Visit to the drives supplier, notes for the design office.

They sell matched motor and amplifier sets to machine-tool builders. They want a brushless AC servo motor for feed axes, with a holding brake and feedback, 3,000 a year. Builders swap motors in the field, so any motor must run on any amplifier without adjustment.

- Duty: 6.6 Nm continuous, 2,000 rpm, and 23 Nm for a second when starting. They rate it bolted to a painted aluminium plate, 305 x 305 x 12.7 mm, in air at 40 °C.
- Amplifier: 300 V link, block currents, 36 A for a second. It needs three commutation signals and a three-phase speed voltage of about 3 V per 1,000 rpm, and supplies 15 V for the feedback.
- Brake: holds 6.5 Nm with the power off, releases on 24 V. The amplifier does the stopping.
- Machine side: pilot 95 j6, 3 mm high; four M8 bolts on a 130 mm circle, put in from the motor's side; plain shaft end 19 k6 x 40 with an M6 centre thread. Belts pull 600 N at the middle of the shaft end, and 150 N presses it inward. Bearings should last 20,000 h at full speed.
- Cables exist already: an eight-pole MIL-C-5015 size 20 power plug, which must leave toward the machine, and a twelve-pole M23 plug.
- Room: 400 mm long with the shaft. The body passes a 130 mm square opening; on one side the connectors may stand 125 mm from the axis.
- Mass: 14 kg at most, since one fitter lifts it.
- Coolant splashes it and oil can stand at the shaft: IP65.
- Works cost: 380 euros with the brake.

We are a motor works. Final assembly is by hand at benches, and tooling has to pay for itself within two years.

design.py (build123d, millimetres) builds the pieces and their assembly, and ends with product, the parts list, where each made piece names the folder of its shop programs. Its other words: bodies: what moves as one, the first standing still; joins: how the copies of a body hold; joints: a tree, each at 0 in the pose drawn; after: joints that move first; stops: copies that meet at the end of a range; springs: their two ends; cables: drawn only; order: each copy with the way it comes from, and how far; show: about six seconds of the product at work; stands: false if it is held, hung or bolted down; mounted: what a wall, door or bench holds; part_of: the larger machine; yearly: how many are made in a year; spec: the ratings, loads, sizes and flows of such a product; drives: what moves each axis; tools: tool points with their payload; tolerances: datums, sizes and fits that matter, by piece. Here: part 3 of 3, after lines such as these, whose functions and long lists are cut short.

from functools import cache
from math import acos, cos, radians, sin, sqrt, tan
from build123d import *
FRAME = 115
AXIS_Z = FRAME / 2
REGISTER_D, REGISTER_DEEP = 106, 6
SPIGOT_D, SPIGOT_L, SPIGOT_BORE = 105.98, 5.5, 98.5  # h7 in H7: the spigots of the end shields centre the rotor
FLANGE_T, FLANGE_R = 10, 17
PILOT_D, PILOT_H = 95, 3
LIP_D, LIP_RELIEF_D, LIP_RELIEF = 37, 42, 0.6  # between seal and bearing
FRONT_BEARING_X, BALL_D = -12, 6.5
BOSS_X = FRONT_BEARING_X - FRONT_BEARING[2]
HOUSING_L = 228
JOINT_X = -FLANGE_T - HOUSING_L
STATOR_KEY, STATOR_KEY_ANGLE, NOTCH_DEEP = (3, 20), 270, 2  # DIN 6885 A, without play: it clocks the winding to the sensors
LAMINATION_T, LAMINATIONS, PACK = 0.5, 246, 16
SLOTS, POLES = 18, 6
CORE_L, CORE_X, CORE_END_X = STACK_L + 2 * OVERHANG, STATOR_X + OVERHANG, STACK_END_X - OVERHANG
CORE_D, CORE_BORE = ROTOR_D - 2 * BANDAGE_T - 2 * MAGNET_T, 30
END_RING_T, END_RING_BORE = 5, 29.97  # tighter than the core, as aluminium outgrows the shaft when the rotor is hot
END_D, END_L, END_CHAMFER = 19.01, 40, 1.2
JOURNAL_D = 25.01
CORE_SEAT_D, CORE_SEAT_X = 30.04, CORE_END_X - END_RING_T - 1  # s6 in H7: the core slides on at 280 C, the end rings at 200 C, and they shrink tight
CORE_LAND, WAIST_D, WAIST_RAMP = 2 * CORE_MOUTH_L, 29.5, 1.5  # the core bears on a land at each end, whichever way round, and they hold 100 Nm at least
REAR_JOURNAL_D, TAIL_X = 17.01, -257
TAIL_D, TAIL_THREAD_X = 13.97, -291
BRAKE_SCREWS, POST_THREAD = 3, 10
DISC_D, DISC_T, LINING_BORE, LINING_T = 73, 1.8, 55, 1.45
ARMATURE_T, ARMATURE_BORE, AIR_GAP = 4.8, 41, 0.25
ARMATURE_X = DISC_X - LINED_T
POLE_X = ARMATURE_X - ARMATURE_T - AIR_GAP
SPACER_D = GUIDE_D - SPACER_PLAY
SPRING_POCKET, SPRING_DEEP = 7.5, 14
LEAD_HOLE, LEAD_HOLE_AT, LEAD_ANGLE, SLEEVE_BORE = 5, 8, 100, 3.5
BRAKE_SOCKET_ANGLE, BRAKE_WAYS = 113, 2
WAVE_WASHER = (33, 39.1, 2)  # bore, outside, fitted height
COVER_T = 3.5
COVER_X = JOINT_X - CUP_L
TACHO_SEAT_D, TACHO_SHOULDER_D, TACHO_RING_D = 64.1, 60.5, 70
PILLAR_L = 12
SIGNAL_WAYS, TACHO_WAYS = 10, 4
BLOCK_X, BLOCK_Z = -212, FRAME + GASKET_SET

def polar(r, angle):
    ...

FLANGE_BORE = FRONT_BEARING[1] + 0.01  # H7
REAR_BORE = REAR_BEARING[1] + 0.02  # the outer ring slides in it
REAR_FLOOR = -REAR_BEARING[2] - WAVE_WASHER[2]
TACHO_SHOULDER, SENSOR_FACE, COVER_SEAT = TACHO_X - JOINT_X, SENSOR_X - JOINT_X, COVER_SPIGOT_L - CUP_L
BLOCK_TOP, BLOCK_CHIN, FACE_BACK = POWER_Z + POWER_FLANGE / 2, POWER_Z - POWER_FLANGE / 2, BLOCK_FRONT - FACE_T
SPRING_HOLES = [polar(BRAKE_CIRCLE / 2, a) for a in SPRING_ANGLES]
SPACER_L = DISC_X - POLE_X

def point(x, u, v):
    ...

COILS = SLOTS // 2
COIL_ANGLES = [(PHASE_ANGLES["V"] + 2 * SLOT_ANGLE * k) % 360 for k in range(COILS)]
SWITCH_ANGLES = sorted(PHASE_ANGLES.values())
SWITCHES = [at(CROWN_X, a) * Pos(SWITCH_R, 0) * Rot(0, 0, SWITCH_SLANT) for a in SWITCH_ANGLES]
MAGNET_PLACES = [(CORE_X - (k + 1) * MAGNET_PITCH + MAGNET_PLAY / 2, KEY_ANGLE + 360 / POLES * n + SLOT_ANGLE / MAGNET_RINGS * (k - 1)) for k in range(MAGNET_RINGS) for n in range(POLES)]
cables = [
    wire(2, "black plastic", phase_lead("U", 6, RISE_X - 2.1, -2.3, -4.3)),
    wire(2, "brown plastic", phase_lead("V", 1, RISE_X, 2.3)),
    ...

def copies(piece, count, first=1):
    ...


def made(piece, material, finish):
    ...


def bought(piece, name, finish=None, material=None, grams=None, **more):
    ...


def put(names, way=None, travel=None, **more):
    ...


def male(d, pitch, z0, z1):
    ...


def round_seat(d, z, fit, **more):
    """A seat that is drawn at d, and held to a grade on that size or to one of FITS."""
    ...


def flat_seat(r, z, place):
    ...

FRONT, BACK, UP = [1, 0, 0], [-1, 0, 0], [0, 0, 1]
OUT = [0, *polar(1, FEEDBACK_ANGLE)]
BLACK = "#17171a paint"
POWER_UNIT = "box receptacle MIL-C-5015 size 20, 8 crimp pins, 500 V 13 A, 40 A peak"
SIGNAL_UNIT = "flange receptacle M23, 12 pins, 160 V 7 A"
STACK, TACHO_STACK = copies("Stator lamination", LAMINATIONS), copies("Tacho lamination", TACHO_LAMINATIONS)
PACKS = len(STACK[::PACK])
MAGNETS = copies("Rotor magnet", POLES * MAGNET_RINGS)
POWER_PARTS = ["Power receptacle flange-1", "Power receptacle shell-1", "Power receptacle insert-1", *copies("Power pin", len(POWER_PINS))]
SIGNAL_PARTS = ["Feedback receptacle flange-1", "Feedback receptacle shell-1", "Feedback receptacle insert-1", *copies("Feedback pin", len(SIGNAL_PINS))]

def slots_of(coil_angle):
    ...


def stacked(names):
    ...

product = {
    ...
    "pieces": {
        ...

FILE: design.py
        **made("Brake armature", "mild steel S235", "steel"),
        **made("Brake spacer", "free-cutting steel 11SMnPb30", "steel"),
        **made("Brake spring", "stainless spring steel 301", "steel"),
        **made("Brake magnet", "free-cutting steel 11SMnPb30", "zinc steel"),
        **made("Tacho hub", "free-cutting steel 11SMnPb30", "steel"),
        **made("Tacho lamination", "electrical steel M400-50A", "steel"),
        **made("Tacho clamp", "sintered steel", "blackened steel"),
        **made("Commutation disc", "free-cutting steel 11SMnPb30", "steel"),
        **made("Feedback board", "FR4", "green"),
        **bought("Stator coil", "enamelled copper wire 1.12, class F, winding of 60 turns, 300 V 8.8 A", "copper", "copper", 208),
        **bought("Tacho coil", "enamelled copper wire 0.18, winding of 65 turns", "copper", "copper", 1),
        **bought("Tacho coat", "epoxy resin for slot insulation, class F, fused on 0.25 thick", "#2f6fa8 plastic", "resin", 2),
        **bought("Brake coil", "enamelled copper wire 0.355, class H, winding of 590 turns, 24 V 29 W", "copper", "copper", 104),
        **bought("Coil wrap", "glass tape 0.15, class H, half lapped", "white plastic", "fabric", 4),
        **bought("Lead sleeve", "insulating grommet sleeve, silicone, 5 x 3.5", "#a5432e rubber", "silicone", 0.2),
        **bought("Edge strip", "grommet strip, silicone, 7 x 0.8, cut to 50", "#a5432e rubber", "silicone", 0.3),
        **bought("Warning sign", "hot-surface warning sign ISO 7010 W017, printed aluminium 0.5, 32 wide, self-adhesive to 150 C", "#f5c400 paint", "aluminium 1050-H14", 0.6),
        **bought("Lacing band", "glass tape 8 x 0.2, two turns", "white plastic", "fabric", 2),
        **bought("Bandage", "glass tape in epoxy, three layers", "#c9b97a plastic", "fabric", 21),
        **bought("Thermal switch", "bimetal thermal switch, opens at 145 C, 250 V 2.5 A", "white plastic", "PBT-GF30", 2),
        **bought("Rotor magnet", "La-Co ferrite arc magnet, Br 0.44 T, HcJ 400 kA/m, 7 x 44.8, 57 degrees", "dark grey", "ferrite", 44),
        **bought("Tacho magnet", "six-pole ring magnet 39 x 32 x 10, bonded Sm2Co17, Br 0.6 T, -0.03 %/K", "dark grey", "samarium cobalt", 23),
        **bought("Commutation magnet", "six-pole axial ring magnet 40 x 26 x 3", "dark grey", "ferrite", 11),
        **bought("Brake lining", "friction lining 73 x 55 x 1.45 for holding brakes, static friction 0.4 or more up to 200 C", "#5a4634 plastic", "phenolic laminate", 5),
        # both bearings are shielded (2Z), with clearance C3 for their tight seats, and filled with polyurea grease for 150 C
        **bought("Front bearing inner", "BEARING 6005"),
        **bought("Front bearing outer", "BEARING 6005"),
        **bought("Rear bearing inner", "BEARING 6203"),
        **bought("Rear bearing outer", "BEARING 6203"),
        **bought("Shaft seal", "radial shaft seal DIN 3760 A 25 x 40 x 7 FKM", "#3d241c rubber", "rubber FKM", 9),
        **bought("O-ring", "ORING 103x1.5", "black rubber", "rubber FKM"),
        **bought("Front snap ring", "circlip DIN 471 25 x 1.2", "blackened steel", "spring steel", 2, flexible=True),
        **bought("Rear snap ring", "circlip DIN 471 17 x 1", "blackened steel", "spring steel", 1, flexible=True),
        **bought("Wave washer", "wave spring washer 39 x 33 x 0.4 for bearing 6203, 4 waves, 3 high when free", "steel", "spring steel", 1, flexible=True),
        **bought("Stator key", "parallel key DIN 6885 A 3 x 3 x 20", "steel", "steel C45", 1.4),
        **bought("Tacho pin", "slotted spring pin ISO 8752 3 x 5", "blackened steel", "spring steel", 0.2),
        **bought("Brake key", "parallel key DIN 6885 A 6 x 6 x 12", "steel", "steel C45", 3),
        **bought("Tail key", "parallel key DIN 6885 A 4 x 4 x 25", "steel", "steel C45", 3),

        **bought("Shaft nut", "ISO4032 M12x1"),
        **bought("Board pillar", "hexagon spacer M3 x 12, male and female", "brass", "brass C360", 2, threads=[male(3, 0.5, 0, -6), {**male(3, 0.5, PILLAR_L, PILLAR_L - 7), "male": False}]),
        **{piece: entry for name, ways, heat in (("Signal", SIGNAL_WAYS, 125), ("Tacho", TACHO_WAYS, 125), ("Brake", BRAKE_WAYS, 150))
           for part, kind in (("socket", "shrouded header"), ("plug", "keyed plug"))
           for piece, entry in bought(f"{name} {part}", f"{kind}, 2 mm pitch, {ways} ways, gold contacts, 3 A, {heat} C", "white plastic", "PPS-GF40", ways / 10).items()},
        **bought("Power receptacle flange", POWER_UNIT, BLACK, "aluminium 6061-T6", 8),
        **bought("Power receptacle shell", POWER_UNIT, "nickel", "aluminium 6061-T6", 10),
        **bought("Power receptacle insert", POWER_UNIT, "#2c3020 plastic", "PBT-GF30 V0", 7),
        **bought("Power pin", POWER_UNIT, "gold", "brass C360", 0.9),
        **bought("Feedback receptacle flange", SIGNAL_UNIT, BLACK, "zinc", 13),
        **bought("Feedback receptacle shell", SIGNAL_UNIT, "nickel", "brass C360", 17),
        **bought("Feedback receptacle insert", SIGNAL_UNIT, "#2a2015 plastic", "PBT-GF30 V0", 5),
        **bought("Feedback pin", SIGNAL_UNIT, "gold", "brass C360", 0.4),
        **bought("Earth lug", "upright serrated earth ring terminal M4, 1.5 mm2", "tin", "copper", 0.8),
        **bought("Earth screw", "ISO4762 M4x6"),
        **bought("Flange screw", "countersunk socket screw DIN 7991 M5 x 25", "blackened steel", "steel", 4, threads=[male(5, 0.8, -2.5, -25)]),
        **bought("Rear screw", "ISO4762 M5x20", "blackened steel"),
        # the cover's screws stand inside its O-ring, so each has a sealing ring under its head, which is not drawn
        **bought("Cover screw", "countersunk sealing screw M4 x 16 with O-ring, head to ISO 10642", "blackened steel", "steel", 2, threads=[male(4, 0.7, -2.48, -16)]),
        **bought("Block screw", "ISO4762 M3x10", "blackened steel"),
        **bought("Power screw", "ISO7045 M3x10", "blackened steel"),
        **bought("Feedback screw", "ISO7045 M2.5x8", "blackened steel"),
        **bought("Keeper screw", "ISO7380 M4x10"),
        **bought("Brake screw", "ISO4762 M4x30"),
        **bought("Clamp screw", "ISO4762 M3x10"),
        **bought("Board screw", "ISO7045 M3x6"),
    },
    "bodies": {
        "frame": ["Housing-1"],
        "rotor": ["Shaft-1", "Rotor core-1", *copies("End ring", 2), *MAGNETS, "Bandage-1", "Front bearing inner-1", "Rear bearing inner-1", "Front snap ring-1", "Rear snap ring-1", "Brake key-1",
                  "Brake hub-1", "Brake disc-1", *copies("Brake lining", 2), "Tail key-1", "Tacho hub-1", "Tacho magnet-1", "Commutation disc-1", "Commutation magnet-1", "Shaft nut-1"],
        "armature": ["Brake armature-1"],
    },
    "joins": [
        # both stacks are bonded by their varnish, and the stator is bonded into the housing with hot-curing epoxy
        *[[a, b, "glue"] for stack in (STACK, TACHO_STACK) for a, b in zip(stack, stack[1:])],
        *[[lamination, "Housing-1", "glue"] for lamination in STACK],
        *[[f"Slot liner-{k + 1}", STACK[LAMINATIONS // 2], "glue"] for k in range(SLOTS)],
        *[[f"Stator coil-{k + 1}", f"Slot {piece}-{slot}", "glue"] for k, a in enumerate(COIL_ANGLES) for slot in slots_of(a) for piece in ("liner", "wedge")],
        *[[band, "Stator coil-1", "tie"] for band in copies("Lacing band", 2)],  # each band binds all nine coils
        *[[name, f"Stator coil-{k % COILS + 1}", "glue"] for k, name in enumerate(copies("Phase separator", 2 * COILS))],
        *[[f"Thermal switch-{k + 1}", f"Stator coil-{COIL_ANGLES.index(a) + 1}", "glue"] for k, a in enumerate(SWITCH_ANGLES)],
        ["Stator key-1", STACK[-STATOR_KEY[1]], "glue"],
        *[[piece, "Tacho coat-1", "glue"] for piece in (TACHO_STACK[-1], *copies("Tacho coil", COILS))],
        ["Tacho pin-1", "Rear housing-1", "press"],
        *[[piece, "Shaft-1", "press"] for piece in ("Rotor core-1", *copies("End ring", 2), "Brake hub-1", "Front bearing inner-1", "Rear bearing inner-1")],
        # all magnets are bonded in jigs that take their angle from the keyways, which times the commutation
        *[[magnet, "Rotor core-1", "glue"] for magnet in MAGNETS],
        *[["Bandage-1", end_ring, "glue"] for end_ring in copies("End ring", 2)],
        *[[lining, "Brake disc-1", "glue"] for lining in copies("Brake lining", 2)],
        *[[piece, "Brake magnet-1", "glue"] for piece in ("Coil wrap-1", "Lead sleeve-1", "Brake socket-1")],
        ["Coil wrap-1", "Brake coil-1", "glue"],
        ["Tacho magnet-1", "Tacho hub-1", "glue"],
        ["Commutation magnet-1", "Commutation disc-1", "glue"],
        ["Shaft seal-1", "Front flange-1", "press"],
        *[[piece, "Housing-1", "glue"] for piece in ("Rating plate-1", "Warning sign-1", "Edge strip-1")],
        *[[f"{name} socket-1", "Feedback board-1", "solder"] for name in ("Signal", "Tacho")],
        *[[f"{name} plug-1", f"{name} socket-1", "press"] for name in ("Signal", "Tacho", "Brake")],  # a friction lock that a hand pulls apart
        # medium threadlocker: it locks what turns or shakes inside, and seals the holes that are tapped through
        ["Shaft nut-1", "Shaft-1", "glue"],
        *[[name, "Front flange-1", "glue"] for name in (*copies("Keeper screw", 4), *copies("Brake screw", BRAKE_SCREWS))],
        *[[name, "Rear housing-1", "glue"] for name in (*copies("Feedback screw", 4), *copies("Clamp screw", 3), *copies("Board pillar", 3))],
        *[[f"Board screw-{k}", f"Board pillar-{k}", "glue"] for k in (1, 2, 3)],
    ],
    "joints": [
        {"name": "shaft", "type": "hinge", "on": "frame", "moves": "rotor", "at": [0, 0, AXIS_Z], "axis": FRONT, "after": {"brake": AIR_GAP}},
        {"name": "brake", "type": "slide", "on": "frame", "moves": "armature", "at": [ARMATURE_X, 0, AXIS_Z], "axis": BACK, "range": [0, AIR_GAP]},
    ],
    "stops": [{"joint": "brake", "at": 0, "between": ["Brake armature-1", "Brake lining-2"]}, {"joint": "brake", "at": AIR_GAP, "between": ["Brake armature-1", "Brake magnet-1"]}],
    "springs": [{"copy": f"Brake spring-{k + 1}", "from": ["frame", point(POLE_X - SPRING_DEEP, *p)], "to": ["armature", point(POLE_X + AIR_GAP, *p)]} for k, p in enumerate(SPRING_HOLES)],
    "drives": [
        {"joint": "shaft", "by": ["Stator coil-1", "Rotor magnet-1"], "rated": 6.6, "peak": 23, "speed": 12000, "brake": True},
    ],
    "tools": [{"on": "Shaft-1", "at": [END_L / 2, 0, AXIS_Z], "payload_kg": 60}],
    # the fits that carry torque and centre the rotor, and the lengths that set the wave washer, the Hall switches' gap and the brake's air gap
    "tolerances": {
        "Shaft": {"datums": [[JOURNAL_D / 2 + 0.6, 0, BOSS_X], [JOURNAL_D / 2, 0, FRONT_BEARING_X - 5]],
                  "features": [round_seat(END_D, END_L / 2, "19 k6"), round_seat(JOURNAL_D, FRONT_BEARING_X - 5, "25 k5"), round_seat(REAR_JOURNAL_D, JOINT_X - 7, "17 k6"),
                               *[round_seat(CORE_SEAT_D, x, "30 s6") for x in (CORE_X - CORE_LAND + 5, CORE_END_X + CORE_LAND - 5)],
                               flat_seat(REAR_JOURNAL_D / 2 + 1, JOINT_X, 0.1), flat_seat(TAIL_D / 2 + 0.6, TAIL_X, 0.1)]},
        "Rotor core": {"features": [round_seat(CORE_BORE, CORE_L / 2, "H7")]},
        "End ring": {"features": [round_seat(END_RING_BORE, END_RING_T / 2, "H7")]},
        "Housing": {"datums": [[FRAME / 2 - 2, 0, 0], [REGISTER_D / 2, 0, -REGISTER_DEEP / 2]],
                    "features": [round_seat(REGISTER_D, -REGISTER_DEEP / 2, "H7"), round_seat(REGISTER_D, REGISTER_DEEP / 2 - HOUSING_L, "H7", position=0.03), flat_seat(FRAME / 2 - 2, -HOUSING_L, 0.1)]},
        "Front flange": {"datums": [[FRAME / 2 - 2, 0, -FLANGE_T], [SPIGOT_D / 2, 0, 1 - FLANGE_T - SPIGOT_L]],
                         "features": [round_seat(SPIGOT_D, 1 - FLANGE_T - SPIGOT_L, "106 h7"), round_seat(FLANGE_BORE, FRONT_BEARING_X - 5, "47 H7", position=0.03),
                                      round_seat(PILOT_D, PILOT_H / 2, "95 j6", position=0.03), flat_seat(LIP_RELIEF_D / 2 + 1, FRONT_BEARING_X, 0.05)]},
        "Rear housing": {"datums": [[FRAME / 2 - 2, 0, 0], [SPIGOT_D / 2, 0, SPIGOT_L - 1]],
                         "features": [round_seat(SPIGOT_D, SPIGOT_L - 1, "106 h7"), round_seat(REAR_BORE, REAR_FLOOR / 2, "40 G6", position=0.02),
                                      flat_seat(WAVE_WASHER[0] / 2, REAR_FLOOR, 0.05), flat_seat(TACHO_RING_D / 2 - 1, SENSOR_FACE, 0.1)]},
        "Brake spacer": {"datums": [[SPACER_D / 2 - 0.6, 0, 0]], "features": [flat_seat(SPACER_D / 2 - 0.6, SPACER_L, 0.02)]},
        "Brake armature": {"datums": [[LINING_BORE / 2, 0, 0]], "features": [flat_seat(LINING_BORE / 2, ARMATURE_T, 0.01)]},
    },
    "cables": cables,
    "order": [
        *[{"group": f"pack {k + 1}", "steps": stacked(STACK[k * PACK:(k + 1) * PACK])} for k in range(PACKS)],
        {"group": "stator", "steps": [
            *stacked([f"@pack {k + 1}" for k in range(PACKS)]),
            put(copies("Slot liner", SLOTS), FRONT, 130),
            # the inserter draws wedges and coils into the slots in one stroke, and the ends are formed over the wedges afterwards
            put(copies("Slot wedge", SLOTS), FRONT, 130), *[put(name, in_place="wound") for name in copies("Stator coil", COILS)],
            put(copies("Phase separator", COILS), FRONT, 20), put(copies("Phase separator", 2 * COILS, COILS + 1), BACK, 20), put(copies("Thermal switch", len(SWITCHES)), BACK, 10),
            put(copies("Lacing band", 2), in_place="wound"), put("Stator key-1", [0, 0, -1], 10)]},
        {"group": "rotor", "steps": [
            put("Shaft-1"), put("End ring-1", BACK, 240), put("Rotor core-1", BACK, 235), put("End ring-2", BACK, 110),
            *[put(name, [0, *polar(1, a)], 20) for name, (x, a) in zip(MAGNETS, MAGNET_PLACES)],
            put("Bandage-1", in_place="wound"), put("Brake key-1", UP, 25), put("Brake hub-1", FRONT, 85),
            put(["Rear bearing inner-1", "Rear bearing outer-1"], BACK, 70), put("Rear snap ring-1", BACK, 55)]},
        {"group": "disc", "steps": [put("Brake disc-1"), put("Brake lining-1", FRONT, 10), put("Brake lining-2", BACK, 10)]},
        {"group": "coil", "steps": [put("Brake coil-1"), put("Coil wrap-1", in_place="wound")]},
        {"group": "magnet", "steps": [put("Brake magnet-1"), put("@coil", FRONT, 20), put("Lead sleeve-1", [0, *polar(1, LEAD_ANGLE)], 15), put("Brake socket-1", [0, *polar(1, BRAKE_SOCKET_ANGLE)], 10),
                                      put(copies("Brake spring", len(SPRING_HOLES)), FRONT, 20)]},
        # the rotor enters the brake on the bench, while the springs are still slack and the disc is free and in sight; only then do the screws draw the brake shut
        {"group": "front", "steps": [
            put("Front flange-1"), put(["Front bearing inner-1", "Front bearing outer-1"], BACK, 25), put("Bearing keeper-1", BACK, 15), put(copies("Keeper screw", 4), BACK, 20),
            put("Brake plate-1", BACK, 15), put("@disc", BACK, 15), put("Brake armature-1", BACK, 15), put(copies("Brake spacer", BRAKE_SCREWS), BACK, 15), put("@magnet", BACK, 20),
            put("O-ring-1", BACK, 55), put("@rotor", BACK, 105), put(copies("Brake screw", BRAKE_SCREWS), BACK, 40), put("Front snap ring-1", FRONT, 60), put("Shaft seal-1", FRONT, 55),
            put("Brake plug-1", [0, *polar(1, BRAKE_SOCKET_ANGLE + 90)], 10)]},  # plugged in on the way into the housing, 50 mm short of home
        {"group": "rear", "steps": [put("Rear housing-1"), put("Tacho pin-1", OUT, 30), put("O-ring-2", FRONT, 15), put("Wave washer-1", FRONT, 25)]},
        {"group": "tacho rotor", "steps": [put("Tacho hub-1"), put("Tacho magnet-1", BACK, 30)]},
        {"group": "tacho stator", "steps": [*stacked(TACHO_STACK), put("Tacho coat-1", in_place="poured"), *[put(name, in_place="wound") for name in copies("Tacho coil", COILS)]]},
        {"group": "board", "steps": [put("Feedback board-1"), put(["Signal socket-1", "Tacho socket-1"], BACK, 10)]},
        {"group": "commutation", "steps": [put("Commutation disc-1"), put("Commutation magnet-1", FRONT, 10)]},
        {"group": "cover", "steps": [put("Rear cover-1"), put("O-ring-3", FRONT, 10)]},
        # the warm housing, wetted with epoxy, is lowered over the stator and cured on its mandrel; the brake's leads are then drawn through their channel, while both its ends are open
        put("@stator"), put("Housing-1", FRONT, 180), put("Edge strip-1", UP, 12),
        put("@rear", BACK, 25), put(copies("Rear screw", 4), BACK, 95),
        put("@front", FRONT, 300), put(copies("Flange screw", 4), FRONT, 30),
        put("Earth lug-1", UP, 15), put("Earth screw-1", UP, 20),
        put("Block gasket-1", UP, 20), put("Power block-1", UP, 20), put(copies("Block screw", 4)[1:3], UP, 60),
        put("Block screw-1", path=[[0, 0, 11], [0, 15, 0]]), put("Block screw-4", path=[[0, 0, 11], [0, -15, 0]]),
        put("Power gasket-1", FRONT, 15), put(POWER_PARTS, FRONT, 25), put(copies("Power screw", 4), FRONT, 35),
        put("Tail key-1", path=[[0, 0, 5], [-60, 0, 0]]), put("@tacho rotor", BACK, 65), put("@tacho stator", BACK, 65),
        put(copies("Tacho clamp", 3), BACK, 50), put(copies("Clamp screw", 3), BACK, 55), put(copies("Board pillar", 3), BACK, 55), put("@board", BACK, 40), put(copies("Board screw", 3), BACK, 45),
        put("@commutation", BACK, 35), put("Shaft nut-1", BACK, 30),  # then the tachometer is timed against the Hall signals, and clamped through the board
        put("Feedback gasket-1", OUT, 15), put(SIGNAL_PARTS, OUT, 20), put(copies("Feedback screw", 4), OUT, 30), put(["Signal plug-1", "Tacho plug-1"], BACK, 35),
        put("@cover", BACK, 15), put(copies("Cover screw", 4), BACK, 20), put(["Rating plate-1", "Warning sign-1"], [0, 1, 0], 10),
    ],
    "show": [
        {"move": {"brake": AIR_GAP}, "seconds": 0.4},
        {"move": {"shaft": 90}, "seconds": 0.8},
        {"move": {"shaft": 1080}, "seconds": 2.4},
        {"move": {"shaft": 0}, "seconds": 2},
        {"move": {"brake": 0}, "seconds": 0.4},
    ],
    "stands": False,
    "mounted": ["Front flange-1"],
    "part_of": "machine-tool feed axis",
    "spec": {
        "size": [END_L - COVER_X + COVER_T, FRAME, BLOCK_Z + BLOCK_TOP],
        "grams": 11800,
        "volts": 300, "watts": 1400, "ip": 65,
        "mates": [["Front flange-1", "PCD 130"], ["Shaft-1", "M6"]],
        "loads": [{"on": "Shaft-1", "newtons": 600, "way": [0, 0, -1], "at": [END_L / 2, 0, AXIS_Z]}, {"on": "Shaft-1", "newtons": 150, "way": BACK, "at": [END_L, 0, AXIS_Z]},
                  {"joint": "shaft", "newton_metres": 23}],
    },
}
